Our wafer sorters receive 300 mm pods from an overhead hoist that sets them down with the door facing away from the tool.
We need a motorised rotating pod stage for the load port: it receives the pod, turns it round and brings it to the port.

1. Volume is 150 a year. This is a mid-priced tool module; uptime matters more than the last saving.
2. It takes a 25-wafer pod of up to 10 kg, from hoist or hand, on a SEMI E57 kinematic seat. Set-down to docked: 12 s at most.
3. When docked, the wafer axis is 132 mm in front of the port frame's mounting face and the pod door 166 mm from that axis. The loading place is 70 mm farther out. The pod's corners swing at 280 mm radius and must clear the docked door's plane.
4. It holds the pod down by its centre retaining slot with at least 25 N. The slot's lip lies 7.5 to 9.5 mm above the pod datum. A shove that tips the pod may pull there with 400 N.
5. It reports pod present, seated and latched, and reads the information pads and the pod's tag.
6. It hangs from the port frame alone: four M6 screws at 496 x 53 mm, the lower pair 160 mm below the pod datum.
7. Limits without the pod, in every position: 570 mm wide, 550 mm out from the mounting face, 215 mm from underside to pod datum, 18 kg.
8. A hand may press on the seat with 200 N in any direction. Nothing may break, or lose its place unnoticed. A trapped hand must not meet more than 120 N from the travel toward the port.
9. Supply is 24 V DC, 3 A at most. The host talks by serial line, the hoist by a 25-way parallel connector.
10. It switches and monitors vacuum (-60 to -80 kPa) for the port door's cups: 6 mm tube in, 4 mm tube out.
11. It works in a clean room at 18 to 30 C with air falling past the pod, and is wiped with alcohol.

The designer's answer:

**A pod that arrives back to front**

The brief fixes two places on the travel: docked, and loading 70 mm farther out. At the loading place the wafer axis is 166 + 70 = 236 mm from the docked door's plane, and the pod's corners need 280 mm. So the pod cannot turn where it is loaded, and I need a third place farther out. I put it 152 mm from docked. That gives 318 mm to the door plane, 38 mm more than the corners need. With a little overrun at both ends, the stroke is 157 mm.

Next question: does the slide carry the turntable, or the turntable the slide? With the turntable fixed at the turning place, its slide would reach 82 mm one way to load and, after half a turn, 152 mm the other way to dock. That is 234 mm of stroke, all of it swinging round. With the slide underneath, 157 mm is enough. The slide goes underneath.

Everything hangs from the mounting face, so I use a 12 mm back plate with two bars reaching out from it. Two profile rails would be the obvious guide, but they stand about 160 mm apart and would have to be parallel and level to hundredths, or they fight each other. A second rail and block also add about 1 kg. I use one size 20 rail with a long ball block under the left bar, and on the right a 626 bearing as a roller in a groove with 0.2 mm play. The right bar's post shifts in its screw clearance, so a fitter can level the stage.

The worst case for the right bar is a sideways shove during the turn, which tips the pod over a pin 140 mm aside. The latch's pull and the pod's weight resist it with (400 + 98) N x 0.14 m = 70 N m. A shove of 200 N adds 200 N x 0.16 m, the height of the pin over the rail, which makes 102 N m. If the ball block took no roll at all, 102 / 0.161 = 634 N would reach the roller. Pod and moving parts, about 16.4 kg, add 92 N. The 626's static rating is about 950 N. At full reach the roller is 259 mm from the post's screws: 726 N x 0.259 m = 188 N m. Two 6 mm dowels 37 mm apart take this at 5,100 N each, about 180 MPa in shear; even the softest ISO 2338 steel shears only at about 240 MPa. The bar is 20 x 48 mm and bends about 0.3 mm, at some 25 MPa.

The slide has three stopping places, which rules out a plain air cylinder. A 9.5 mm screw with 10.16 mm lead, belted 18:72 from a 1000 rpm gear motor, gives 250 rpm x 10.16 mm = 42 mm/s. The nut is polymer and runs dry. The travel is level, so there is no brake.

**Turning on a short spindle**

I have 215 mm from underside to pod datum, and the latch wants height, so the turning bearing must be short. Two 6008 bearings sit 25 mm apart in one bore. Tipped over a pin 140 mm out, the pod loads them with 498 N x 0.14 m + 200 N x 0.155 m = 101 N m, or about 4 kN each, against a static rating of over 10 kN. A gear motor drives the 303 stainless spindle through a 22:66 belt at 64 degrees per second.

Hard stops set both ends. At 0 degrees a finger meets a lug in the carriage at about 37 mm radius; at 180 a steel sector meets an acetal block. An inductive sensor confirms each end. Dowels run through the joints from stop to pin plate, so the pins keep their angle to the stops.

The carrier needs power, data and an antenna lead. A slip ring would allow endless turning that nobody asked for, and the coaxial lead makes it dear. Half a turn suits a cable coiled like a clock spring in a flat cassette round the spindle flange. A bought cable chain covers the slide. The chain loom plugs in at its fixed end, so it can be changed alone.

**A lip that varies by 2 mm**

A T-shaped key rises through the pod's slot, turns a quarter and pulls down. If a cam or screw pulled it down by a fixed stroke, a low lip would stay loose and a high one would jam. So a cam only lifts the key, by 13 mm, and a spring draws it down. The key turns with its underside 10 mm over the datum, clear of the highest lip.

The spring has 1.4 mm wire, 11.6 mm mean diameter and 11 coils: 70,000 x 1.4^4 / (8 x 11.6^3 x 11) = 1.96 N/mm. On the lowest lip it is compressed 21 mm and gives 41 N. It stands beside the key, so the guide's friction takes a share; I estimate that 32 N reach the lip.

A second spring turns the key through a small rack and pinion, and a cam only turns it back. A key blocked on its way across therefore meets 12 N on its teeth and not the motor. One camshaft does both jobs in 285 degrees.

When the pod is tipped, the key lifts its yoke by 2.8 mm at most, until the yoke meets the ceiling of its room. The 13 mm pins still hold the pod, and neither guide rod nor cam carries the pull. If a tipped pod puts the whole pull on one tip of the head, 400 N x 7 mm over a 13 x 2.5 mm section gives about 207 MPa. The key is 17-4PH, which yields above 700 MPa.

For sensing, eight sprung plungers break light beams: four for seating, four for the information pads. A pad on the datum presses them 5.5 mm and they trip at 2 mm. They can sink 10 mm, below the carrier's top, so a leaning hand meets the cover and not the sensor board. A two-beam sensor reads windows in the key's tail, and tells "down and in line" from "across on a lip".

**What 150 a year asks for**

That number does not repay moulds or casting patterns, and a cast carriage would still need its seats milled. The bars, carriage, housing, pedestal and pin plate are milled from 6061, with related seats finished in one set-up. Covers, trays and cable brackets are 2 mm 5052, laser cut and bent with 2 mm inside radius; side bends stop short of the feet so that the punch can pass. Spindle, kinematic pins, camshaft and key are turned from stainless steel. Bronze runs against the latch's steel. Plungers and cable liner are acetal. Rail, screw, gear motors, belts, bearings, chain, tag reader, valve and filter are bought.

Assembly starts with the rail on its bar and the bar on the back plate. The latch is built complete in its pedestal and set into the bearings on the carriage. The carriage then goes on the ball block, followed by screw, slide motor and right bar. Chain, trays, boards, reader and vacuum parts come next. The looms are clipped while all is open from above; deck, pin plate, carrier cover and front cover close it.

**Against the brief**

1. Volume: suits these processes. Cost: not costed; the parts must be priced before release. Uptime: not shown; the lives of belts, polymer nut, coiled cable and latch have to be worked out and proved by running.
2. Seat: pins are 12 mm across and 13 mm over the datum, met; their positions are to be measured. Time: 82 mm and 152 mm at 42 mm/s, 1.8 s to latch and 2.8 s to turn make about 10 s without ramps; to be tested with 10 kg.
3. Docked, the wafer axis is 182 - 50 = 132 mm from the mounting face, and loading is 70 mm farther out: met. Corner clearance: met, 38 mm.
4. Hold-down: 32 N estimated, to be tested. The 400 N pull: key, bearings and bar hold it by the sums above; the whole path is to be tested. The latch motor gives 0.7 N m and I expect the cams to need up to 0.6, so that margin is thin and needs a test.
5. Sensors and tag reader are provided; function to be tested.
6. Mounting pattern: four M6 holes at 496 x 53 mm, the lower pair 194 - 34 = 160 mm below the datum, met.
7. Width 516 mm of 570, met; but ports at 505 mm pitch side by side would need another back plate. Reach 499 mm of 550 with the carrier's corner swinging at the front stop, met. Underside to datum 194 mm of 215, met. Mass about 15 kg by estimate, to be weighed.
8. Hand load: 200 N at a side pin, 140 mm out, is 28 N m. Against the stops that is about 750 N on the lug at 0 and 600 N on the block at 180. That presses the 5052 finger with 50 MPa, where it yields near 190, and the acetal with 12 MPa, where it yields near 60, so both should take it; to be tested. Into the range it is missed as a hold: the gearing holds 3.5 N m, or 25 N at that pin, so the plate turns back. The sensors report this, at 0 after about a degree, and the stop restores the place, but a blow may jump the belt; to be tested. A push along the travel can drive the screw back; the encoder counts that, also to be tested. The brief forbids only a loss of place that goes unnoticed, so I accept both; if the tests show one, the turntable needs a lock pin or the lead screw a brake. The front cover's nose bears a leaning hand only once the tool's outer shell is screwed to it. Trapped hand: motor and gearing could give 200 N steadily and 400 N at their peak; a current limit holds it to about 90 N. To be tested, and the reversal on contact still needs its software.
9. Supply: 40 W moving is 1.7 A, within the 3 A by estimate; starting peaks are to be measured. Both connectors are on the interface board.
10. Vacuum: valve, filter, sensor and both tube sizes are provided; flow to be tested.
11. Clean room: all drives lie below the pod, where the air carries dust away. Particle count, running at 18 and 30 C, and the surfaces' resistance to alcohol are to be tested.

design.py (build123d, millimetres) builds the pieces and their assembly, and ends with product, the parts list, where each made piece names the folder of its shop programs. Its other words: bodies: what moves as one, the first standing still; joins: how the copies of a body hold; joints: a tree, each at 0 in the pose drawn; after: joints that move first; stops: copies that meet at the end of a range; loops: pins that close a linkage; couples: gears, screws, belts and cables; followers: pushed along until they touch; springs: their two ends; cables: drawn only; order: each copy with the way it comes from, and how far; show: about six seconds of the product at work; stands: false if it is held, hung or bolted down; mounted: what a wall, door or bench holds; part_of: the larger machine; carries: the load of its use; yearly: how many are made in a year; spec: the ratings, loads, sizes and flows of such a product; turn: leaves its place by turning; drives: what moves each axis; tools: tool points with their payload; unit: two parts of one bought reducer or screw; harnesses: wires and cables with their ends, holds and runs, cut to length. Part 1 of 8:

FILE: design.py
"""Rotating pod stage of a 300 mm load port: it latches a pod, turns it half round and slides it to the port."""
from functools import cache
from math import acos, ceil, cos, degrees, isclose, pi, radians, sin, sqrt, tan

from build123d import *


# Sizes are given in the machine's frame: origin under the wafer axis, nose toward -y, port toward +y.
# A name that ends in _AT is the place of a piece's own origin.
RIGHT, LEFT, REAR, NOSE, UP, DOWN = (1, 0, 0), (-1, 0, 0), (0, 1, 0), (0, -1, 0), (0, 0, 1), (0, 0, -1)
SIDES = (-1, 1)
CUT = Mode.SUBTRACT
SHEET, BEND_R, SHEET_GAP, MILLED_R = 2, 2, 0.5, 8
HALF, FOLD = SHEET / 2, SHEET + BEND_R
RIM_CORNER_R, DRESSED_R = 2.5, 1.2  # a rolled rim's corners in the skirts' bends, and the ground edge over it
EDGE_BREAK, LONG_EDGE = 0.25, 12.5  # pieces too large for the tumbler have that chamfer on cut edges over that length
PRESS, PLASTIC_PRESS, TIGHT, RUN = 0.03, 0.08, 0.02, 0.05  # on the diameter: interference of metal, plastic and bought pieces; running play

# ---------------------------------------------------------------- fasteners
# Set screws, and all metal threads that ride on the carriage, get medium threadlocker.
CAP, PAN, SUNK, HEX, GRUB, THUMB = "ISO4762", "ISO7045", "DIN965", "ISO4017", "ISO4026", "knurled"
SCREW_NAMES = {CAP: "Cap screw", PAN: "Pan screw", SUNK: "Countersunk screw", HEX: "Hexagon bolt", GRUB: "Set screw", THUMB: "Thumb screw"}
PITCH = {2: 0.4, 2.5: 0.45, 3: 0.5, 4: 0.7, 5: 0.8, 6: 1}
CLEAR = {2: 2.4, 2.5: 2.9, 3: 3.4, 4: 4.5, 5: 5.5, 6: 6.6}
COUNTERBORE, HEAD_ROOM = {3: 6.5, 4: 8, 5: 10, 6: 11}, {3: 3.5, 4: 4.5, 5: 5.5, 6: 6.5}  # across, deep
CAP_HEAD = {2: (3.8, 1.5), 3: (5.5, 2.5), 4: (7, 3), 5: (8.5, 4), 6: (10, 5)}  # across, key
PAN_HEAD = {3: (5.6, 2.4), 4: (8, 3.1)}  # across, high
SUNK_HEAD = {2.5: (4.7, 1.5), 3: (5.6, 1.65), 4: (7.5, 2.2)}  # across, high
THUMB_HEAD, HEX_HEAD = (9.5, 4.5), (7, 2.8)  # across, high
LOCK_NUT = {3: (5.5, 2.8, 4), 5: (8, 4.7, 6.2)}  # across, the hexagon's height, the whole
WASHER = {4: (4.3, 9, 0.8), 5: (5.3, 10, 1), 6: (6.4, 12, 1.6)}  # bore, across, thick
CLIP_GROOVE_D, CLIP_GROOVE_W, CLIP_T = 4, 0.75, 0.7  # DIN 6799 retaining clip 4
CLINCH_HOLE, CLINCH_H, STANDOFF_HOLE, STANDOFF_L = 4.2, 1.5, {3: 4.2, 4: 7.1}, 8
CLINCH_KNURL = 0.1  # so much wider than its hole is the knurled shank of a self-clinching nut
SLOT_DEPTH = 8.5  # for a dowel that stands out 8
DOWEL_SLOT, DOWEL_PLAY = 0.6, 0.02  # the slot for the second dowel of a pair: so much longer than wide, and so much wider than the dowel


def facing(at, way):
    """The place at a point whose z axis points that way."""
    return Plane(origin=at, z_dir=way).location


class Screws:
    """A set of like screws: their seats on the piece that they clamp, and the way that the heads face."""
    sets = []

    def __init__(self, kind, d, length, way, seats, washers=False):
        self.kind, self.d, self.length, self.way = kind, d, length, tuple(way)
        self.name, self.lift = f"{SCREW_NAMES[kind]} M{d}x{length}", WASHER[d][2] if washers else 0
        self.seats = [tuple(seat) for seat in seats]
        self.places = [facing(seat, way) for seat in self.seats]
        self.copies, self.washers = self.numbered(self.name), self.numbered(f"Washer M{d}") if washers else []
        Screws.sets.append(self)

    def numbered(self, name):
        before = sum(copy.startswith(f"{name}-") for s in Screws.sets for copy in s.copies + s.washers)
        return [f"{name}-{before + k + 1}" for k in range(len(self.seats))]


def on(place, *points):
    """Points of a placed piece in the machine's frame."""
    return [tuple((place * Pos(*point)).position) for point in points]


def under(screws, depth):
    """Places on the screws' axes, so far under their heads and facing away from them."""
    return [place * Pos(0, 0, -depth) * Rot(180, 0, 0) for place in screws.places]


def belt_centres(length, pitch, teeth):
    """How far apart two pulleys stand in a belt of that length."""
    straight, step = length - pitch * sum(teeth) / 2, pitch * (teeth[1] - teeth[0]) / pi
    return round((straight + sqrt(straight ** 2 - 2 * step ** 2)) / 4, 1)


# ---------------------------------------------------------------- axes
SLIDE_OUT, SLIDE_TURN, SLIDE_LOAD, SLIDE_DOCK, SLIDE_IN = -105, -102, -20, 50, 52  # front stop, turning, loading, docked, rear stop
SLIDE_SPEED = 42
TURN, PLUNGER_TRAVEL = 180, 10  # a plunger sinks under the carrier's top, which then takes a hand's or a pod's weight
LATCH_TURN, KEY_LIFT, KEY_TURN, KEY_DROP = 285, 13, 90, 3.5  # the camshaft lifts the key into the pod, turns it and lets it down on the pod's lip

# ---------------------------------------------------------------- frame
BACK_Y, BACK_T, BACK_H, BACK_HALF = 170, 12, 140, 246
SHEET_REAR = BACK_Y - FOLD - 1  # here a bracket ends beside the foot that is bent onto the back plate
EAR_HALF, EAR_Z, EAR_R, EAR_ROOT_R = 258, (22, 124), 3, 5.5
MOUNT_HOLES = [facing((s * 248, BACK_Y, z), NOSE) for s in SIDES for z in (34, 87)]  # M6 into the port frame
LOCATING_HOLES = [facing((s * 252, BACK_Y, z), NOSE) for s in SIDES for z in (63, 114)]
BACK_NOTCHES_X, BACK_NOTCH_W, BACK_NOTCH_H, BACK_NOTCH_DEPTH = (190, 226), 10, 15, 6
BAR_X, BAR_NOSE_X, BAR_FRONT, BAR_NOSE_Z, BAR_TOP, BAR_CHAMFER = (-114, -82), -107.5, -224, 32, 104, 5
CARRIAGE_Z, CARRIAGE_LEFT, CARRIAGE_RIGHT, CARRIAGE_REAR = (4, 29), -140.5, 55.5, 55.5
WING_FRONT, WING_STEP_Y, WING_STEP_X, WING_TOP, WING_CHAMFER, WING_R = -82.5, -44, -62, 9, 7.5, 6.5
CARRIAGE_NOSE = [(-57, WING_FRONT, WING_R), (-40, -122.5, 8), (0, -129.5, 150), (41, -122.5, 8), (CARRIAGE_RIGHT, -90, 8)]  # corners: x, y, radius
CARRIAGE_HEEL = [(CARRIAGE_RIGHT, 35, 20), (26, CARRIAGE_REAR, 50)]
BAR_RELIEF_Y = (-190.5, CARRIAGE_REAR + SLIDE_IN)
LOOM_NOTCH_Y, LOOM_NOTCH_Z = 150, 76
RAIL_X, RAIL_W, RAIL_H, RAIL_Y, GUIDE_H = -92, 20, 17.5, (-190, 107), 30  # profile rail, size 20
RAIL_SEAT = CARRIAGE_Z[1] + GUIDE_H
BLOCK_Y, BLOCK_W, BLOCK_L, BLOCK_H = 7, 44, 90, 25.4
BLOCK_HOLES = [(sx * 16, sy * 25) for sx in SIDES for sy in SIDES]
RAIL_SHOULDER_Y, RAIL_SHOULDER_H = (-165, 82), 3.5  # the rail's reference side is pressed against it while the screws are tightened
BLOCK_DOWELS = [facing((RAIL_X - (BLOCK_W + 6) / 2, BLOCK_Y + s * 28, CARRIAGE_Z[1] + 6), UP) for s in SIDES]  # and the block's against these, which squares the carriage
TRACK_X, TRACK_Y, TRACK_Z, TRACK_HEEL_Y, TRACK_HEEL_Z = (64, 84), (-186, 166), (14, 62), 141, 96
TRACK_BEVEL, TRACK_CHAMFER = 18, 4
GROOVE_Y, GROOVE_DEPTH, GROOVE_PLAY, ROLLER_Z, ROLLER_D = (-162, 74), 11, 0.2, 38, 19
TRACK_END_HOLE = [facing((sum(TRACK_X) / 2, TRACK_Y[0], 36.5), NOSE)]  # M5 for the tool's outer shell
POST_X, POST_FRONT = (84, 102), 138
POST_MIDDLE = (POST_FRONT + BACK_Y) / 2
BRIDGE_X, BRIDGE_FRONT, BRIDGE_Z = (-62, -31), 114, (51, 78)
BACK_AT, RAIL_BAR_AT, RAIL_AT = (0, BACK_Y, 0), (BAR_X[1], BACK_Y, 0), (RAIL_X, RAIL_Y[0], RAIL_SEAT)
BLOCK_AT, TRACK_AT, POST_AT = (RAIL_X, BLOCK_Y, CARRIAGE_Z[1]), (TRACK_X[0], TRACK_Y[1], TRACK_Z[0]), (POST_X[0], BACK_Y, 0)
BRIDGE_AT = (BRIDGE_X[0], BACK_Y, BRIDGE_Z[0])
BACK_GRIP = BACK_T - HEAD_ROOM[6]
BAR_SCREWS = Screws(CAP, 6, 20, REAR, [(x, BACK_Y + BACK_GRIP, z) for x in (-106, -90) for z in (12, 66)])
BAR_DOWELS = [facing((-98, BACK_Y + 8, z), REAR) for z in (26, 52)]
POST_SCREWS = Screws(CAP, 6, 20, REAR, [(93, BACK_Y + BACK_GRIP, z) for z in (14, 70)])  # the post slides in their play to level the stage
TRACK_SCREWS = Screws(CAP, 6, 35, LEFT, [(TRACK_X[0], POST_MIDDLE, z) for z in (33, 85)], washers=True)
TRACK_DOWELS = [facing((POST_X[0] - 10, POST_MIDDLE, z), LEFT) for z in (23, 60)]
JACK_SCREW = Screws(CAP, 6, 10, NOSE, [(-237, BACK_Y, 114)], washers=True)
RAIL_GRIP = 9
RAIL_SCREWS = Screws(CAP, 5, 20, DOWN, [(RAIL_X, -155.5 + 60 * k, RAIL_SEAT - RAIL_GRIP) for k in range(5)])
BLOCK_SCREWS = Screws(CAP, 5, 25, DOWN, [(RAIL_X + x, BLOCK_Y + y, CARRIAGE_Z[0] + HEAD_ROOM[5]) for x, y in BLOCK_HOLES])
BRIDGE_SCREWS = Screws(CAP, 4, 10, NOSE, [(sum(BRIDGE_X) / 2, BACK_Y - SHEET, z) for z in (62, 72)])
CLIP_TAB, CLIP_NECK, LOOM_D, BRANCH_D, TWIG_D = 2.4, 6, 12, 5, 6
LOOM_CLIP_SCREWS = Screws(CAP, 4, 10, NOSE, [(x, BACK_Y - CLIP_TAB, z) for x, z in ((-171, 44), (-73, 86), (7, 86))], washers=True)

# ---------------------------------------------------------------- slide drive
SCREW_X, SCREW_Z, SCREW_D, SCREW_LEAD, SCREW_STARTS = -133.5, 63, 9.5, 10.16, 4
JOURNAL_D, SCREW_Y = 6, (-223, 134)
FINE_PITCH, SLIDE_TEETH, SLIDE_BELT_L, FINE_BELT_W, SLIDE_PULLEY_Y = 2, (18, 72), 192, 6, (-213.5, -204.5)
SLIDE_MOTOR_X, SLIDE_MOTOR_Y = SCREW_X - belt_centres(SLIDE_BELT_L, FINE_PITCH, SLIDE_TEETH), -196
MOTOR_PLATE_X, MOTOR_PLATE_Y, MOTOR_PLATE_H, MOTOR_PLATE_STEP = (-195, BAR_NOSE_X), (-203, BAR_RELIEF_Y[0]), 38, -162
HEAD_BEARING, TAIL_BEARING, SPINDLE_BEARING = (6, 19, 6), (6, 15, 5), (40, 68, 15)  # 626, 696, 6008
HEAD_BEARING_Y = MOTOR_PLATE_Y[1] - HEAD_BEARING[2]
TAIL_X, TAIL_Y, TAIL_H, TAIL_SPACER_D, TAIL_SPACER_L, TAIL_COLLAR_L = (-144, BAR_X[0]), (111, 126.5), 32, 8, 10, 2
THREAD_Y = (MOTOR_PLATE_Y[1], TAIL_Y[0] - TAIL_COLLAR_L)
TAIL_NUT_Y = TAIL_Y[0] + TAIL_BEARING[2] + TAIL_SPACER_L
PULLEY_KEY_Y, PULLEY_KEY_W = SLIDE_PULLEY_Y[0] + 2, 2  # DIN 6885 parallel key
# Round-toothed belts 2GT and 3M (ISO 13050), by pitch: the cord's height and the back's; the groove's depth, floor radius, flank angle and lip radius.
BELT_SECTION, GROOVE_FORM, TOOTH_PLAY = {2: (0.25, 0.8), 3: (0.38, 1.2)}, {2: (0.78, 0.59, 10, 0.15), 3: (1.25, 0.91, 12, 0.3)}, 0.04
GEARBOX_D, MOTOR_D, MOTOR_SHAFT_D, MOTOR_HOLE_R, MOTOR_PILOT_D, FLAT_DEPTH = 35, 30, 5, 14, 12, 0.5
SLIDE_MOTOR_L, SLIDE_ENCODER, GROMMET = (17, 60, 20), (22, 7), 7  # the lengths of gearbox, motor and encoder; the radius and offset of the encoder's cover
GROMMET_SIZE, GROMMET_PROUD = (10, 6), 1
LEAD_BEAD, LEAD_BEADS = (4, 7, 7), [(-203, y, 110) for y in (-37, -29.5)]  # ferrite sleeves on the motor's leads: bore, across, long
MOTOR_HOLES = [(0, -MOTOR_HOLE_R), (0, MOTOR_HOLE_R), (MOTOR_HOLE_R, 0), (-MOTOR_HOLE_R, 0)]
NUT_BRACKET_X, NUT_BRACKET_Y, NUT_WALL, NUT_FOOT_TOP, NUT_BRACKET_TOP = (-146, -116), (-42, 28), 12, 44, 80
NUT_D, NUT_L, NUT_FLANGE_T, NUT_HOLE_R, NUT_FOOT_X = 16, 25, 5, 12, (-140, -122)
NUT_Y = NUT_BRACKET_Y[0] + NUT_WALL
BUFFER_T, BUFFER_Z = 3, 74
BUFFER_Y = NUT_BRACKET_Y[0] + SLIDE_OUT - BUFFER_T
FRONT_STOP_W, FRONT_STOP_L, FRONT_STOP_H = 12, 13, 18
MOTOR_PLATE_AT, TAIL_AT = (SCREW_X, MOTOR_PLATE_Y[1], SCREW_Z), (SCREW_X, TAIL_Y[0], SCREW_Z)
NUT_BRACKET_AT, FRONT_STOP_AT = (SCREW_X, NUT_BRACKET_Y[0], CARRIAGE_Z[1]), (BAR_X[0], BUFFER_Y, BUFFER_Z)
SLIDE_MOTOR_AT = Plane((SLIDE_MOTOR_X, SLIDE_MOTOR_Y, SCREW_Z), LEFT, NOSE).location
SCREW_ENDS = [facing((SCREW_X, SLIDE_PULLEY_Y[0], SCREW_Z), NOSE), facing((SCREW_X, TAIL_NUT_Y, SCREW_Z), REAR)]
MOTOR_PLATE_SCREWS = Screws(CAP, 5, 35, RIGHT, [(BAR_X[1], -197, SCREW_Z + s * 13) for s in SIDES])
SLIDE_MOTOR_SCREWS = Screws(CAP, 3, 8, NOSE, on(SLIDE_MOTOR_AT, *[(0, s * MOTOR_HOLE_R, 4) for s in SIDES]))
SLIDE_GRUB = Screws(GRUB, 3, 3, LEFT, on(SLIDE_MOTOR_AT, (MOTOR_SHAFT_D / 2 - FLAT_DEPTH + 3, 0, 5.5)))
KEEPER = (4.3, 12, 1)  # large washers that lap the head bearing's outer ring
KEEPER_SCREWS = Screws(PAN, 4, 8, REAR, [(SCREW_X + s * 8, MOTOR_PLATE_Y[1] + KEEPER[2], SCREW_Z + s * 11) for s in SIDES])
OIL_HOLE = [facing((SCREW_X, -199.5, SCREW_Z - MOTOR_PLATE_H / 2), DOWN)]
TAIL_SCREWS = Screws(CAP, 4, 40, LEFT, [(TAIL_X[0], 117, SCREW_Z + s * 11.5) for s in SIDES])
NUT_SCREWS = Screws(CAP, 3, 12, REAR, [(SCREW_X, NUT_Y + NUT_FLANGE_T, SCREW_Z + s * NUT_HOLE_R) for s in SIDES])
NUT_BRACKET_SCREWS = Screws(CAP, 4, 35, DOWN, [(-132.5, y, CARRIAGE_Z[0] + HEAD_ROOM[4]) for y in (-9, 21.5)])
FRONT_STOP_SCREWS = Screws(CAP, 3, 16, LEFT, [(BAR_X[0] - FRONT_STOP_W + HEAD_ROOM[3], BUFFER_Y - FRONT_STOP_L / 2, BUFFER_Z + s * 4) for s in SIDES])
SENSOR_RAIL_Y, SENSOR_RAIL_Z, LEDGE_Y, LEDGE_X, SHELF_Y, SHELF_X = (-220, 88), (55, 103), -155, -62, (-150, 68), -58
VANE_X, VANE_Y, VANE_TOP, VANE_LAP, FORK_HOLE, FORK_BASE, FORK_SLOT, FORK_W, FORK_H = -67, (-20, 5), 94, 2, 9.5, 3, 5, 13, 13
FORK_LEG = (FORK_SLOT + FORK_W) / 4
SLIDE_SENSORS_Y = (VANE_Y[0] + SLIDE_TURN + VANE_LAP, *[VANE_Y[1] + place - VANE_LAP for place in (SLIDE_DOCK, SLIDE_LOAD)])  # the vane breaks a beam where the pod turns, docks and is loaded
SENSOR_RAIL_AT = (BAR_X[1], SENSOR_RAIL_Y[0], SENSOR_RAIL_Z[0])
SENSOR_RAIL_SCREWS = Screws(CAP, 4, 10, RIGHT, [(BAR_X[1] + SHEET, y, 85) for y in (-170, -50, 70)])
SLIDE_SENSOR_SCREWS = Screws(PAN, 3, 8, DOWN, [(VANE_X, y + s * FORK_HOLE, SENSOR_RAIL_Z[1] - SHEET - FORK_BASE) for y in SLIDE_SENSORS_Y for s in SIDES])


def on_screw(y):
    """A place on the lead screw's axis: z toward the port, x up."""
    return Plane((SCREW_X, y, SCREW_Z), UP, REAR).location


# ---------------------------------------------------------------- cable chain
LINK_PITCH, LINK_H, LINK_W, LINK_PIN_D, LINK_CHEEK, END_L = 20, 15, 16.5, 6, 1.5, 23
CHAIN_START = (-215.5, -28, 15.5)
LINKS, LINK_TURN, LINK_PLAY, BEND_START = 15, 40, 2, 127.5  # the bend starts so far from the first pin
CHAIN_RESTING = 4  # links that the trough keeps in line
END_HOLES, END_TIE, END_BASE, END_TONGUE, LINK_SEAM, LINK_HEEL_R = (9, 19), 14, 3, 5, LINK_H / 2 + 0.3, 3


def chain_turns(travel):
    """The angle at each link's pin: the bend rolls along at half the carriage's speed."""
    start = (BEND_START - travel / 2) / LINK_PITCH
    return [LINK_TURN * max(0, min(pin + 0.5, start + 180 / LINK_TURN) - max(pin - 0.5, start)) for pin in range(LINKS)]


CHAIN_TURNS = chain_turns(0)
CHAIN_FIXED_AT = Location(CHAIN_START, -90)
LINKS_AT = [CHAIN_FIXED_AT]
for turn in CHAIN_TURNS[1:]:
    LINKS_AT.append(LINKS_AT[-1] * Location((LINK_PITCH, 0, 0), turn))
CHAIN_MOVING_AT = LINKS_AT[-1] * Pos(LINK_PITCH, 0, 0)
TROUGH_X, TROUGH_FRONT, TROUGH_WALLS, TROUGH_FOOT_X = (CHAIN_START[0] - LINK_H / 2 - FOLD, -195), -95, (44, 27), -242
TROUGH_Z = CHAIN_START[2] - SHEET
TOW_X, TOW_Y, TOW_Z = CHAIN_MOVING_AT.position.X - LINK_H / 2 - BEND_R, (-82, -38, -10.5), (12, 33)
TROUGH_AT, TOW_AT = (TROUGH_X[0], BACK_Y, TROUGH_Z), (CARRIAGE_LEFT, TOW_Y[2], TOW_Z[0])
TROUGH_SCREWS = Screws(CAP, 4, 10, NOSE, [(-236.5, BACK_Y - SHEET, z) for z in (24, 38)], washers=True)
TOW_SCREWS = Screws(CAP, 4, 10, LEFT, [(CARRIAGE_LEFT - SHEET, y, 20) for y in (-28.5, -17)], washers=True)
FIXED_END_SCREWS = Screws(SUNK, 3, 10, RIGHT, on(CHAIN_FIXED_AT, *[(-x, END_BASE - LINK_H / 2, LINK_W / 2) for x in END_HOLES]))
MOVING_END_SCREWS = Screws(SUNK, 3, 10, RIGHT, on(CHAIN_MOVING_AT, *[(x, LINK_H / 2 - END_BASE, LINK_W / 2) for x in END_HOLES]))
TROUGH_NUTS, TOW_NUTS = (under(s, END_BASE + BEND_R + SHEET) for s in (FIXED_END_SCREWS, MOVING_END_SCREWS))  # behind the sheet

# ---------------------------------------------------------------- turn drive
TURN_PITCH, TURN_TEETH, TURN_BELT_L, TURN_BELT_Z, TURN_MOTOR_ANGLE = 3, (22, 66), 336, (17, 26), 6
TURN_CENTRES = belt_centres(TURN_BELT_L, TURN_PITCH, TURN_TEETH)
TURN_SHAFT_D, SHAFT_CENTRE, TAPPED_MOUTH = 8, 0.3, 1.5  # a motor shaft's centre hole and a tapped hole's countersink, by their diameters
TURN_MOTOR_L, TURN_ENCODER = (24, 54, 18), (13, 0)
TURN_RIM_Z = (TURN_BELT_Z[0] - 1, TURN_BELT_Z[1] + 1)
POCKET_R = (23, 42)
SECTOR_TRACK_X, SECTOR_TRACK_Y, SECTOR_TRACK_DEPTH = 11, -55, 1
TURN_PLATE_T, TURN_PLATE_HALF, TURN_PLATE_REAR, TURN_TAKE_UP = 4, 41, 32, 4
TURN_PLATE_SIDE = [(25, -23, 5), (35, -11, 5), (TURN_PLATE_HALF, 16, 5), (TURN_PLATE_HALF, TURN_PLATE_REAR, 3)]  # corners: x, y, radius
TURN_PLATE_AT = Rot(0, 0, TURN_MOTOR_ANGLE) * Pos(0, -TURN_CENTRES, CARRIAGE_Z[1])
TURN_MOTOR_AT = TURN_PLATE_AT * Plane((0, 0, TURN_PLATE_T), REAR, DOWN).location
TURN_PLATE_SLOTS = [(s * x, y) for s in SIDES for x, y in ((28, -6.5), (35, 19.5))]
BELT_WAY = Vector(NOSE).rotate(Axis.Z, TURN_MOTOR_ANGLE)
TENSION_W, TENSION_Y, TENSION_Z = 22, (39, 47, 62), (-10, 8)  # about the turn motor's axis and the carriage's top
BELT_GUIDE_W = 28
DISC_Z, DISC_R, SECTOR_R, SECTOR_EDGE, HUB_D, SPINDLE_BORE = (0.5, 3.5), 37, 60, (-3.5, -2), 40, 18.5
SECTOR_FLAT_Y, SECTOR_RAMP_X, SECTOR_TIP_Y, DISC_SEAT_D = -49, (-28, -10), -56, 59
TURN_STOP_X, TURN_STOP_FRONT = (-22.5, -SECTOR_EDGE[0]), 39
HOUSING_X, HOUSING_Y, HOUSING_LUG_Y, HOUSING_FLANGE_TOP, HOUSING_D = (-53, CARRIAGE_RIGHT), (-51, 44), -29, 47, 84
SPINDLE_BEARINGS_Z, SHOULDER_D, HOUSING_SHOULDER_D = (32, 57), 46, 62
HOUSING_TOP, SPACER_L = SPINDLE_BEARINGS_Z[1] + SPINDLE_BEARING[2], SPINDLE_BEARINGS_Z[1] - SPINDLE_BEARINGS_Z[0] - SPINDLE_BEARING[2]
SPINDLE_END, SPINDLE_HOLLOW, SPINDLE_FLANGE_Z, SPINDLE_FLANGE_D, SPIGOT_D, SPIGOT_H = 28.5, 21, (79, 87), 66, 26, 3
DISH_R = 68
# The carrier's cable is a clock spring in a closed cassette, 7.5 high: the dish's liner is its floor and wall, the spindle's flange its drum, and the lid turns with the pedestal
LINER_R, LINER_WALL, LINER_Z, LINER_EAR_L, LINER_GUIDE_L, LINER_GATE = 64, 1.5, (HOUSING_TOP + SHEET, 79.5, 86), 45, 24, 34  # underside, floor and top; the wall is open over that angle
COIL_ENTRY, COIL_TIE_X, COIL_TIE_ROOM, COIL_R, COIL_Z = 6, -40, 8, LINER_R - LINER_WALL - BRANCH_D / 2, LINER_Z[1] + 3  # the cable comes in on a tangent, at that angle to x
LINER_TIE_HOLE = [Rot(0, 0, COIL_ENTRY) * Pos(COIL_TIE_X, COIL_R - 4.5, LINER_Z[1])]
LID_R, LID_PLAY, LID_WINDOW, DRUM_BLEND_R, DRIVER_HOLE = 59, 0.3, ((-37.5, 0), (-14, 16)), 10, 7
HOME_RING_Z, HOME_ANGLE, HOME_FINGER_R, HOME_FINGER_W, HOME_LUG_R, HOME_LUG_TOP = (DISC_Z[1], 6.5), 222, 41, 14, 33.5, 14
HOME_XY, HOME_D, HOME_PITCH, HOME_L, HOME_NUT = (-57, -3), 4, 0.5, 30, (6, 2)  # an inductive sensor, which the sector's edge leaves one degree off that stop
FLAG_R, FLAG_Z, FLAG_GAP = 33.5, 13.8, 0.5  # a pin in the pulley's hub, which faces a like sensor when the sector is on its stop
FLAG_PIN, END_SENSOR_AT, END_SENSOR_SEAT = [facing((0, -FLAG_R, FLAG_Z), NOSE)], facing((0, FLAG_R + FLAG_GAP, FLAG_Z), REAR), facing((0, CARRIAGE_REAR, FLAG_Z), REAR)
HOLDER_FLANGE, HOLDER_FLANGE_T, HOLDER_W, HOLDER_L = (26, 8), 2, 7, 5  # that sensor's holder on the carriage's rear edge
ROLLER_PLATE_X, ROLLER_PLATE, STUD_D, STUD_SEAT_D, STUD_SHOULDER_D, ROLLER_X = (49, 58), (44, 17), 12, 8, 9, 66
CARRIAGE_AT, HOUSING_AT, DISC_AT = (0, 0, CARRIAGE_Z[0]), (0, 0, CARRIAGE_Z[1]), (0, 0, DISC_Z[0])
SPINDLE_AT, DISH_AT, TURN_STOP_AT = (0, 0, SPINDLE_END), (0, 0, HOUSING_TOP), (TURN_STOP_X[1], CARRIAGE_REAR, 0)
ROLLER_PLATE_AT, HOME_RING_AT, HOLDER_AT = (ROLLER_PLATE_X[1], 0, ROLLER_Z), (0, 0, HOME_RING_Z[0]), (0, CARRIAGE_REAR, FLAG_Z)
LINER_AT, LID_AT = (0, 0, LINER_Z[0]), (0, 0, SPINDLE_FLANGE_Z[1])
CORNERS = [(sx, sy) for sx in SIDES for sy in SIDES]
HOUSING_SCREWS = Screws(CAP, 5, 30, UP, [(x, y, HOUSING_FLANGE_TOP) for x, y in ((48.5, -35.5), (-46, -30), (-36, 36), (36, 36))])
HOUSING_DOWELS = [facing((x, y, CARRIAGE_Z[1] + 8), UP) for x, y in ((46, -45), (-47, 22))]
DISH_SCREWS = Screws(SUNK, 2.5, 8, UP, [(38 * cos(radians(a)), 38 * sin(radians(a)), HOUSING_TOP + SHEET) for a in (90, 210, 330)])
LINER_SCREWS = Screws(CAP, 3, 10, UP, [(-x, -y, LINER_Z[1] - HEAD_ROOM[3]) for x, y, _ in DISH_SCREWS.seats])
LID_SCREWS = Screws(CAP, 3, 6, UP, [(-5, s * 29, SPINDLE_FLANGE_Z[1] + SHEET) for s in SIDES])
HUB_SCREWS = Screws(CAP, 4, 35, DOWN, [(sx * 10.3, sy * 10.3, 5) for sx, sy in CORNERS])
DISC_SCREWS = Screws(SUNK, 4, 16, DOWN, [(sx * 18, sy * 18, DISC_Z[0]) for sx, sy in CORNERS])
DISC_DOWELS = [facing((0, s * 25.5, DISC_Z[0]), DOWN) for s in SIDES]
TURN_STOP_SCREWS = Screws(SUNK, 3, 12, DOWN, [(x, 49, 0) for x in (-14.5, -4.5)])
HOLDER_SCREWS = Screws(CAP, 3, 8, REAR, [(s * 9.5, CARRIAGE_REAR + HOLDER_FLANGE_T, FLAG_Z) for s in SIDES])
TURN_PLATE_SCREWS = Screws(CAP, 4, 16, UP, on(TURN_PLATE_AT, *[(x, y, TURN_PLATE_T) for x, y in TURN_PLATE_SLOTS]), washers=True)
TURN_PLATE_HOLES = [facing((x, y, CARRIAGE_Z[0]), DOWN) for x, y, _ in TURN_PLATE_SCREWS.seats]
TURN_MOTOR_SCREWS = Screws(SUNK, 3, 8, DOWN, on(TURN_MOTOR_AT, *[(x, y, TURN_PLATE_T) for x, y in MOTOR_HOLES[:3]]))
TURN_GRUB = Screws(GRUB, 3, 4, -BELT_WAY, on(TURN_MOTOR_AT, (TURN_SHAFT_D / 2 - FLAT_DEPTH + 4, 0, 21)))
TENSION_SCREW = Screws(CAP, 4, 16, DOWN, on(TURN_PLATE_AT, (5, 55, TENSION_Z[0] + HEAD_ROOM[4])))
TENSION_DOWEL = [TURN_PLATE_AT * Pos(-5, 57, 5)]
TENSION_BOLT = Screws(HEX, 4, 10, BELT_WAY, on(TURN_PLATE_AT, (0, TURN_PLATE_REAR + HEX_HEAD[1], TURN_PLATE_T / 2)))
BELT_GUIDE_SCREWS = Screws(PAN, 3, 8, BELT_WAY, on(TURN_PLATE_AT, *[(s * 7.5, TENSION_Y[0] - SHEET, TENSION_Z[0] / 2) for s in SIDES]))
CABLE_HOLDER_HOLES = [facing((-121, y, CARRIAGE_Z[0]), DOWN) for y in (-77, -36)]  # M3, spare
ROLLER_SCREWS = Screws(CAP, 4, 20, RIGHT, [(ROLLER_PLATE_X[1], s * 15, ROLLER_Z) for s in SIDES], washers=True)
WING_CLIP_SCREW = Screws(CAP, 3, 8, UP, [(-52, -72, CARRIAGE_Z[1] + CLIP_TAB)])
HOUSING_CLIP_SCREW = Screws(CAP, 3, 8, UP, [(-48, 8, HOUSING_FLANGE_TOP + CLIP_TAB)])
SPINDLE_SCREWS = Screws(CAP, 4, 16, DOWN, [(sx * 21.5, sy * 17.5, SPINDLE_FLANGE_Z[0]) for sx, sy in CORNERS])
HUB_DOWEL, FLANGE_DOWEL = [facing((-14.5, 0, SPINDLE_END - 8), DOWN)], [facing((-24, 0, SPINDLE_FLANGE_Z[1] - 5), DOWN)]  # they square the kinematic pins to the stop

# ---------------------------------------------------------------- pedestal and latch
PLATE_Z = (180, 188)
CARRIER_TOP = PLATE_Z[1] + SHEET
PEDESTAL_X, PEDESTAL_HALF, PEDESTAL_HEAD_X, PEDESTAL_SHOULDER = (-29, 45), 25, -8.5, 157
RECESS_X, RECESS_Y, RECESS_Z, RECESS_R = -4.5, -17, (101, 146), 8
ROOM_Y, YOKE_ROOM_X, YOKE_ROOM_Z, YOKE_ROOM_R, CAM_ROOM_D = (-12, 21), (-14, 36.5), (126, 152.8), 4.5, 38  # its ceiling stops the yoke just over the cam's top
LATCH_SENSOR_Y, LATCH_SENSOR_Z, LATCH_SENSOR_HOLE, LATCH_SENSOR_W, LATCH_BEAMS = 10, 94.5, 10.5, 11, 4  # a fork with two beams, one over the other
FORK_ROOM, FORK_LEG_ROOM = (29, 9), (14, 9, 3.5)
KEY_HEAD, KEY_HEAD_T, KEY_CORNER, KEY_EDGE, KEY_GAP, CENTRE_HOLE_D, CENTRE_HOLE_L = (13, 24), 2.5, 2, 1, 0.6, 1, 1.5
KEY_TOP = CARRIER_TOP + 3.5  # under the pod's datum at rest; its head turns 10 over the datum, clear of the highest lip, and without a pod it falls to 6.5
KEY_ON_LIP = (10.5, 12.5)  # its lift on the lowest and the highest lip that it takes, 7.5 and 9.5 over the datum
KEY_D, KEY_NECK_D, KEY_TIP_D, KEY_END, KEY_WINDOWS_D = 10, 6, 4, 78, (2, 2.5)
KEY_BUSH_D, BUSH_FLANGE, BUSH_RECESS_D, FOOT_BUSH_Z, UNDER_FLUSH = 13, (14.5, 1.5), 15, (99, 104), 0.2
CAMSHAFT_X, CAMSHAFT_Z = 23, 120.5
CAMSHAFT_Y, CAM_JOURNAL_D, CAM_NECK_D, CAM_HUB_D, LIFT_CAM_Y, TURN_CAM_W, END_PLAY = (-17.5, 18.5), 5, 8, 12, (-5, -1), 5, 0.1
LIFT_CAM_R, TURN_CAM_R, LIFT_CAM_HEEL_R = 5, 10, 1  # base circles, and the corner behind the lifting cam's last flat
KEY_LIFTED, KEY_TURNED, CAM_OVERRUN = 145, 235, 5  # the camshaft's angles at which the key is right up, and stands across
MODULE, PINION_TEETH, PRESSURE_ANGLE, BACKLASH, PINION_FOOT = 0.5, 18, 20, 0.04, 104.5
PINION_R = MODULE * PINION_TEETH / 2
RACK_D, RACK_NOSE_R, RACK_SPIGOT, RACK_GAPS = 8, 3, (5.5, 9.5), range(-7, 3)
RACK_Y, RACK_TRAVEL = PINION_R - MODULE + RACK_D / 2, PINION_R * radians(KEY_TURN)
RACK_X = (-19, CAMSHAFT_X - TURN_CAM_R - RACK_TRAVEL)
TURN_CAM_Y = (RACK_Y - TURN_CAM_W / 2, RACK_Y + TURN_CAM_W / 2)
RACK_SPRING_D, RACK_SPRING_WIRE, RACK_SPRING_COILS, RACK_SPRING_FREE, RACK_COVER = 7.5, 0.7, 8, 24, (12, 26)
YOKE_Z, YOKE_W, YOKE_X, YOKE_Y, CAM_ROLLER, ROLLER_WINDOW = (127.5, 139.5), 13, (-9.5, 32), (-8.5, 2), (3, 10, 4), (14, 4.6)  # bearing 623
PINION_Z = (PINION_FOOT, YOKE_Z[0] - END_PLAY)
GUIDE_XY, LATCH_SPRING_D, LATCH_SPRING_WIRE, SPRING_BORE = (CAMSHAFT_X, -15), 13, 1.4, 15
GUIDE_D, GUIDE_L, YOKE_BUSH_D, YOKE_BUSH_L, SPRING_CAP_Z, SPRING_BORE_FLOOR = 6, 45, 9, 25, (167, 175), 126.5
SPRING_CAP_D, PULLER_THREAD = 16, 4
LATCH_SPRING_COILS, LATCH_SPRING_FREE = 11, 46
CAP_X, CAP_FRONT, CAP_Z, CAP_R = (-1, 47), -27, (102, 140.5), 6
CAP_SPIGOT_D, CAP_REAR, CAP_CHANNEL_Y, FRONT_BUSH_D, FRONT_BUSH_L = 16, -13, -23, 8, 5
LATCH_MOTOR_D, LATCH_MOTOR_L, LATCH_CAN_L, LATCH_TIES_Y = 22, 92, 22, (105, 66)
LATCH_GEARBOX_L, LATCH_PILOT_D, LATCH_SHAFT_D, LATCH_SHAFT_L, LATCH_PLATE_FOOT, LATCH_PLATE_SPIGOT = 45, 10, 4, 16, 96, 2
BEAD, BEADS_Y = (3.6, 6, 11.5), (74, 86)  # ferrite sleeves on the motor's leads: bore, across, long
BEAD_X = CAMSHAFT_X - (LATCH_MOTOR_D + BEAD[1]) / 2
LATCH_PLATE_T = PEDESTAL_HALF - ROOM_Y[1]
LATCH_MOTOR_HOLES = [(8.5 * cos(radians(a)), 8.5 * sin(radians(a))) for a in (45, 135, 225, 315)]
ARM_X, ARM_Y, ARM_Z, ARM_GRIP = (-54, PEDESTAL_X[0]), (-20, 4), (147, 156), 9
PEDESTAL_AT, KEY_AT, YOKE_AT = (0, 0, SPINDLE_FLANGE_Z[1]), (0, 0, KEY_END), (0, 0, YOKE_Z[1])
CAP_AT, SPRING_CAP_AT, ARM_AT = (CAMSHAFT_X, RECESS_Y, CAMSHAFT_Z), (*GUIDE_XY, SPRING_CAP_Z[1]), (ARM_X[1], ARM_Y[0], ARM_Z[0])
RACK_AT, RACK_COVER_AT = Plane((0, RACK_Y, CAMSHAFT_Z), NOSE, RIGHT).location, (PEDESTAL_X[0], RACK_Y, CAMSHAFT_Z)
CAM_ROLLER_AT = facing((CAMSHAFT_X, LIFT_CAM_Y[0], CAMSHAFT_Z + LIFT_CAM_R + CAM_ROLLER[1] / 2), REAR)
LATCH_MOTOR_AT = Plane((CAMSHAFT_X, PEDESTAL_HALF, CAMSHAFT_Z), RIGHT, NOSE).location
KEY_BUSH_Z = (YOKE_ROOM_Z[1] + 0.5, PLATE_Z[0] - UNDER_FLUSH)
GUIDE_ROD, SPRING_MOUTH = [facing(SPRING_CAP_AT, UP)], [facing((*GUIDE_XY, PLATE_Z[0]), UP)]
ROLLER_PIN = [CAM_ROLLER_AT * Pos(0, 0, YOKE_Y[1] - LIFT_CAM_Y[0])]
# Light passes the key's first window only when it is down and in line, the second only when it stands across on a lip
KEY_WINDOWS = [facing((KEY_TIP_D / 2, 0, LATCH_SENSOR_Z + LATCH_BEAMS / 2), RIGHT), facing((0, KEY_TIP_D / 2, LATCH_SENSOR_Z - LATCH_BEAMS / 2 - sum(KEY_ON_LIP) / 2), REAR)]
CAP_SCREWS = Screws(PAN, 3, 16, NOSE, [(CAMSHAFT_X + sx * 17, CAP_FRONT, CAMSHAFT_Z + sz * 14) for sx, sz in CORNERS])
LATCH_MOTOR_SCREWS = Screws(CAP, 2, 10, NOSE, on(LATCH_MOTOR_AT, *[(x, y, LATCH_PLATE_T + LATCH_PLATE_SPIGOT) for x, y in LATCH_MOTOR_HOLES]))
LATCH_PLATE_SCREWS = Screws(SUNK, 3, 12, REAR, [(x, PEDESTAL_HALF, z) for x in (-24, 40) for z in (105.5, 152)])
LATCH_GRUBS = [Screws(GRUB, 3, 5, way, [Vector(CAMSHAFT_X, 14.5, CAMSHAFT_Z) + Vector(way) * (LATCH_SHAFT_D / 2 - flat + 5)]) for way, flat in ((RIGHT, FLAT_DEPTH), (UP, 0))]
RACK_COVER_SCREWS = Screws(PAN, 3, 8, LEFT, [(PEDESTAL_X[0] - SHEET, RACK_Y, CAMSHAFT_Z + s * 8.5) for s in SIDES])
LATCH_SENSOR_SCREWS = Screws(PAN, 3, 8, REAR, [(s * LATCH_SENSOR_HOLE, LATCH_SENSOR_Y, LATCH_SENSOR_Z) for s in SIDES])
ARM_SCREWS = Screws(CAP, 3, 16, LEFT, [(ARM_X[1] - ARM_GRIP, y, sum(ARM_Z) / 2) for y in (-8, -0.5)])
RISER_CLIP_SCREW = Screws(CAP, 3, 8, LEFT, [(PEDESTAL_X[0] - CLIP_TAB, -15, 138)])  # its clip passes under the deck's crown
COIL_CLIP_SCREW = Screws(CAP, 3, 8, LEFT, [(PEDESTAL_X[0] - CLIP_TAB, -8, 92.5)])
BOND_SCREW = Screws(CAP, 3, 6, NOSE, [(-44, ARM_Y[0], sum(ARM_Z) / 2)])


def on_camshaft(y):
    """A place on the camshaft's axis: z toward the port, x up."""
    return Plane((CAMSHAFT_X, y, CAMSHAFT_Z), UP, REAR).location


# ---------------------------------------------------------------- carrier
CARRIER_HALF, CARRIER_TIPS, CARRIER_R, RIM_Z, SKIRT_Z = 128.5, (-149.5, 205), 239, 163.5, 157.5
CARRIER_CENTRES = (CARRIER_TIPS[0] + CARRIER_R, CARRIER_TIPS[1] - CARRIER_R)
# 300 mm kinematic coupling (SEMI E57): pins 12 across, 13 over the datum, crown and shoulder R15.
PINS, PIN_D, PIN_H, PIN_R, DATUM_Z = [(-115, -80), (115, -80), (0, 120)], 12, 13, 15, 194
PIN_BLEND, PIN_OPENING, PIN_NUT_L, PIN_SEATS = 2, 14, 16, [facing((x, y, PLATE_Z[0]), DOWN) for x, y in PINS]
PIN_PILOT_D, PIN_PILOT_L, PIN_STUD_D, PIN_STUD_L, PIN_THREAD_L, PIN_WASHER = 8, 6, 5, 20, 12.5, (5.3, 15, 2)
PLUNGERS = [(s * x, y) for x, y in ((92, -43), (17.5, 96), (70, 93.5), (30, 124)) for s in SIDES]  # four seats, four information pads
PLUNGER_D, PLUNGER_TOP = 10, 199.5
COLLAR_D, COLLAR_Z, SPRING_SEAT, SEAT_BARB = 12.5, (182, 184), (5, 2.5), (3.8, 1)  # a spring seat's head, across and high; its barb and slit
PLUNGER_SPRING_D, PLUNGER_SPRING_WIRE, PLUNGER_SPRING_COILS, PLUNGER_SPRING_FREE, PLUNGER_SPRING_TOP = 6, 0.4, 10, 28, 195
PLUNGER_BORE = PLUNGER_SPRING_D + 0.5
BEAM_Z, BEAM_ASIDE, BEAM_L, BEAM_ROOM, BEAM_ROOM_DEPTH = 180, 4, 17.5, (26, 8), 2  # a light beam passes beside each spring, 2 under the plunger's wall
BEAMS = [(x + (BEAM_ASIDE if x > 0 else -BEAM_ASIDE), y) for x, y in PLUNGERS]
EYE_XY, EYE_D, EYE_H, EYE_SEAT_D, EYE_SEAT_L, EYE_BORE, EYE_MOUTH = (0, 96.5), 13, 4, 10, 7, 4, 7
EYE_FLANGE, EYE_RECESS = (16, 1), (16.5, 1.2)  # the carrier cover keeps the flange in its recess
EYE_SENSOR_D, EYE_SENSOR_L, EYE_SENSOR_TOP = 4.7, 6, 2.2  # its can ends so far over the pin plate, 3.8 under the pod
EYE_SENSOR_AT = (*EYE_XY, PLATE_Z[1] + EYE_SENSOR_TOP - EYE_SENSOR_L)
ANTENNA_XY, ANTENNA_PANE, ANTENNA_OPENING, ANTENNA_H, PANE_T, PANE_SPIGOT = (-24.5, 165.5), (117, 47), (88, 43), 22, 2.5, 4
POD_SENSOR_X, POD_SENSOR_Y, POD_SENSOR_L, POD_SENSOR_Z = (104, 111), 102, 26, (178, 187.5)  # on the pin plate's edge
CARRIER_SLOTS = [(-97, 135.5, 31, 4.5), (97, 135.5, 31, 4.5), (sum(POD_SENSOR_X) / 2, POD_SENSOR_Y, 17.5, 6.5)]  # x, y, long, wide

PLATE_Y, PLATE_EAR_X, PLATE_TAPER_Y, PLATE_R, PLATE_WAIST_R = (-92, 139), 123, (-66, -28), 8, 20
PLATE_WINDOWS = [((-62, 62), (-76, -48)), ((-34, 34), (50, 78)), *[((s * 56, s * 80), (-14, 76)) for s in SIDES]]
BOARD_T, BOARD_HOLE, BOARD_SPACER_L, BOARD_WINDOW = 1.6, 3.2, PLATE_Z[0] - COLLAR_Z[0] + PLUNGER_TRAVEL, ((-11, 47), (-27, 27))
SENSOR_BOARD_X, SENSOR_BOARD_Y, SENSOR_BOARD_TOP = 104, (-62, 138), PLATE_Z[0] - BOARD_SPACER_L
PIN_PLATE_AT, CARRIER_AT, POD_SENSOR_AT = (0, 0, PLATE_Z[0]), (0, 0, CARRIER_TOP), (sum(POD_SENSOR_X) / 2, POD_SENSOR_Y, POD_SENSOR_Z[0])
SENSOR_BOARD_AT = Plane((0, 0, SENSOR_BOARD_TOP), LEFT, DOWN).location  # its parts hang down
PANE_AT, ANTENNA_AT = (*ANTENNA_XY, CARRIER_TOP), (*ANTENNA_XY, CARRIER_TOP - PANE_SPIGOT)
ANTENNA_L, SMA_D, SMA_L = 76, 6.35, 8
ANTENNA_SOCKET_AT = facing((ANTENNA_XY[0] - ANTENNA_L / 2, ANTENNA_XY[1], ANTENNA_AT[2] - ANTENNA_H + 6), LEFT)
PLATE_SCREWS = Screws(CAP, 4, 12, UP, [(x, s * 21, PLATE_Z[1] - HEAD_ROOM[4]) for x in (-3, 40) for s in SIDES])
PLATE_DOWELS = [facing((x, y, PLATE_Z[0] + 5), UP) for x, y in ((6, -21), (40, 10))]
CARRIER_SCREWS = Screws(SUNK, 2.5, 8, UP, [(x, y, CARRIER_TOP) for x, y in ((-95.5, -63.5), (95.5, -63.5), (0, 38.5), (-83, 131), (83, 131))])
SENSOR_BOARD_SCREWS = Screws(CAP, 3, 16, DOWN, [(s * x, y, SENSOR_BOARD_TOP - BOARD_T) for x, y in ((76, -54), (90, 40), (52, 112)) for s in SIDES])
POD_SENSOR_SCREWS = Screws(CAP, 3, 12, RIGHT, [(POD_SENSOR_X[1], POD_SENSOR_Y + s * 9.5, sum(PLATE_Z) / 2) for s in SIDES])
PANE_SCREWS = Screws(SUNK, 3, 8, UP, [(ANTENNA_XY[0] + s * 52, ANTENNA_XY[1], CARRIER_TOP + PANE_T) for s in SIDES])
ANTENNA_SCREWS = Screws(PAN, 3, 8, DOWN, [(x, 183, ANTENNA_AT[2] - 2) for x in (-14, 10.5)])

# ---------------------------------------------------------------- cover and deck
COVER_HALF, COVER_R, COVER_L, NOSE_H, CHEEK_L, COVER_SKIRT, COVER_SLOPE = 128.5, 236, 385, 55, 26, 16, 2.8
COVER_AT = Pos(0, -245, 134) * Rot(COVER_SLOPE, 0, 0)  # on top, between the nose's corners; the cover's sizes count from here
COVER_CENTRE = sqrt(COVER_R ** 2 - COVER_HALF ** 2)
OPENING_HALF, OPENING_TIP, OPENING_R, OPENING_CORNER = 82.5, 82, 215, 15
SHELL_HOLES, PAD_D, PAD_T = [(s * 81, 0) for s in SIDES], 16, 3  # the tool's outer shell is screwed on here, and carries the nose
DECK_Z, DECK_BEAM_Y, DECK_HALF = 115, 124, 172
DECK_TAB_X, DECK_TAB_REAR, DECK_TAB_Z, DECK_FOOT_X, DECK_FOOT_Z, DECK_FOOT_GAP = 210, 154, 149, (143, 160), (120, BACK_H), 1
CROWN_Y, CROWN_Z = (79, 146), (137, 147.5)  # the deck's raised middle, with its rear lip
COVER_LUG_Y, COVER_LUG_H = (328, 380), 25
DECK_AT = (0, BACK_Y, DECK_Z)
SHELL_NUTS, SHELL_NUT_HOLE = [facing((s * 195, 140, DECK_TAB_Z), UP) for s in SIDES], 10.5
DECK_SCREWS = Screws(CAP, 4, 10, NOSE, [(s * x, BACK_Y - SHEET, z) for s in SIDES for x, z in ((135, 134), (152, 129))])
COVER_SCREWS = [Screws(CAP, 3, 6, (s, 0, 0), on(COVER_AT, *[(s * COVER_HALF, y, 6 - COVER_LUG_H) for y in (COVER_LUG_Y[0] + 7, COVER_LUG_Y[1] - 7)])) for s in SIDES]

# ---------------------------------------------------------------- trays, boards, reader
TRAY_X, TRAY_FRONT, TRAY_NOSE, TRAY_NOSE_X, TRAY_Z = (111, 231), -164, -187.5, (180, 200), 62
TRAY_LIP_Z, TRAY_HEM_Z, TRAY_FOOT_X, TRAY_FOOT_TOP = 76, (38.5, 48), (120, 220), 84
TRAY_TOP = TRAY_Z + SHEET
STAY_Y, STAY_SCREWS_Y, STAY_FRONT, STAY_X, STAY_Z = -170, -178.5, -184, (127.5, 153.5), (14, 46.5)
IO_BOARD_X, IO_BOARD_Y, IO_BOARD_Z = (120, 229), (-97, 146), TRAY_Z + STANDOFF_L
IO_BOARD_TOP = IO_BOARD_Z + BOARD_T
# D-sub connectors (IEC 60807-3): the span of their screws by their ways, contacts at 2.77 in rows 2.84 apart.
DSUB_SPAN, DSUB_PITCH, DSUB_ROWS, DSUB_W, DSUB_FLANGE, DSUB_MOUTH = {9: 25, 25: 47.1, 37: 63.5}, 2.77, 2.84, 12.5, 0.8, 6
DSUB_FOOT, DSUB_REACH, DSUB_SCREW = 6, 16, 11.3  # behind the flange: an upright body's end, the angled one's, and its screws
DSUB_TAIL_W, DSUB_TAIL_HOLE, EYELET = 0.65, 1, (2.4, 5, 0.5)  # an eyelet's bore, collar and its height
DSUB_WALL, DSUB_POST_D = 2.5, 3.5
UPRIGHT_DSUBS = {"Inlet": (9, (221.5, 99.5)), "Host": (9, (190, 99.5)), "Port": (37, (221.5, 38))}
HOIST_WAYS, HOIST_XY = 25, (IO_BOARD_X[1] - DSUB_SCREW, -40.5)
DSUBS = {**UPRIGHT_DSUBS, "Hoist": (HOIST_WAYS, HOIST_XY)}
DSUBS_AT = {**{name: Plane((*xy, IO_BOARD_TOP + DSUB_FOOT), REAR, UP).location for name, (_, xy) in UPRIGHT_DSUBS.items()},
            "Hoist": Plane((IO_BOARD_X[1], HOIST_XY[1], IO_BOARD_TOP + DSUB_W / 2), REAR, RIGHT).location}
CHOKE_X, CHOKES_Y, CHOKE_D, CHOKE_BORE, CHOKE_W, CHOKE_TURNS, CHOKE_WIRE, CHOKE_LEADS, CHOKE_HOLE = 171.5, (48, 29.5), 26.5, 10, 13, 24, 1.2, 10.16, 1.8
FUSE_XY, FUSE_D, FUSE_T = (217.5, 135), 14, 3
SINK_X, SINK_Y, SINK_TOP, SINK_FOOT_W, SINK_ARCH = (180, 196.5), (6, 70), 145, 12, 5
REGULATOR_VOLTS, TAB_T, TAB_HOLE_Z, LEG_X, LEG_PITCH = (12, 5), 1.3, 18, -3.15, 1.7  # TO-220 with five legs, one behind each choke
READER_PLATE_X, READER_PLATE_Y, READER_PLATE_TOP = (120, 222.5), (-155, 164), TRAY_TOP - STANDOFF_L
READER_X, READER_Y, READER_Z = (126, 208), (-102, 68), (19, READER_PLATE_TOP - SHEET)
KEYHOLE_L, KEYHOLE_D, READER_RIVETS_X, COAX_D, POWER_D = 9, 9.5, [sum(READER_X) / 2 + s * x for s in SIDES for x in (15, 25)], 9.6, 16
COAX_TAIL, POWER_PLUG_L = (32, 0, 23.5), 59  # where the cables leave the plugs
READER_WINDOW, READER_WINDOW_AT = (9, 1), facing((170, -62.5, READER_Z[0] + 0.5), DOWN)
COAX_AT, POWER_AT = Plane((READER_X[0], -80, 40), REAR, LEFT).location, facing((147, READER_Y[1], 40), REAR)
SADDLES, SADDLE_HOLE = [Plane((TRAY_X[1], y, 52), REAR, RIGHT).location for y in (-5, 80)], 4.8
LEFT_TRAY_X, LEFT_TRAY_Z, LEFT_TRAY_LIP_Y, LEFT_TRAY_FOOT_X = (-213, -146), 92, (-150, 150), (-205, -155)
LEFT_TRAY_STEPS = [(-182, -13), (-169, -105), (-160, -180)]  # it narrows toward the nose, past the chain and the motor
LEFT_TRAY_BEVEL, LEFT_TRAY_LIP_H, LEFT_TRAY_FOOT_H, TIE_HOLE = 13, 9, 19, 4
LEFT_TRAY_TIES = [(-206, -6), (-200, 120)]
CPU_BOARD_X, CPU_BOARD_Y, CPU_BOARD_STEP, CPU_BOARD_Z = (-213, -138), (-89, 111), (-181, -6), LEFT_TRAY_Z + STANDOFF_L
TRAY_SPACER_L = LEFT_TRAY_Z - SCREW_Z - MOTOR_PLATE_H / 2
TRAY_AT, STAY_AT, LEFT_TRAY_AT = (TRAY_X[0], BACK_Y, TRAY_Z), (TRACK_X[1], STAY_Y, STAY_Z[0]), (LEFT_TRAY_X[1], BACK_Y, LEFT_TRAY_Z)
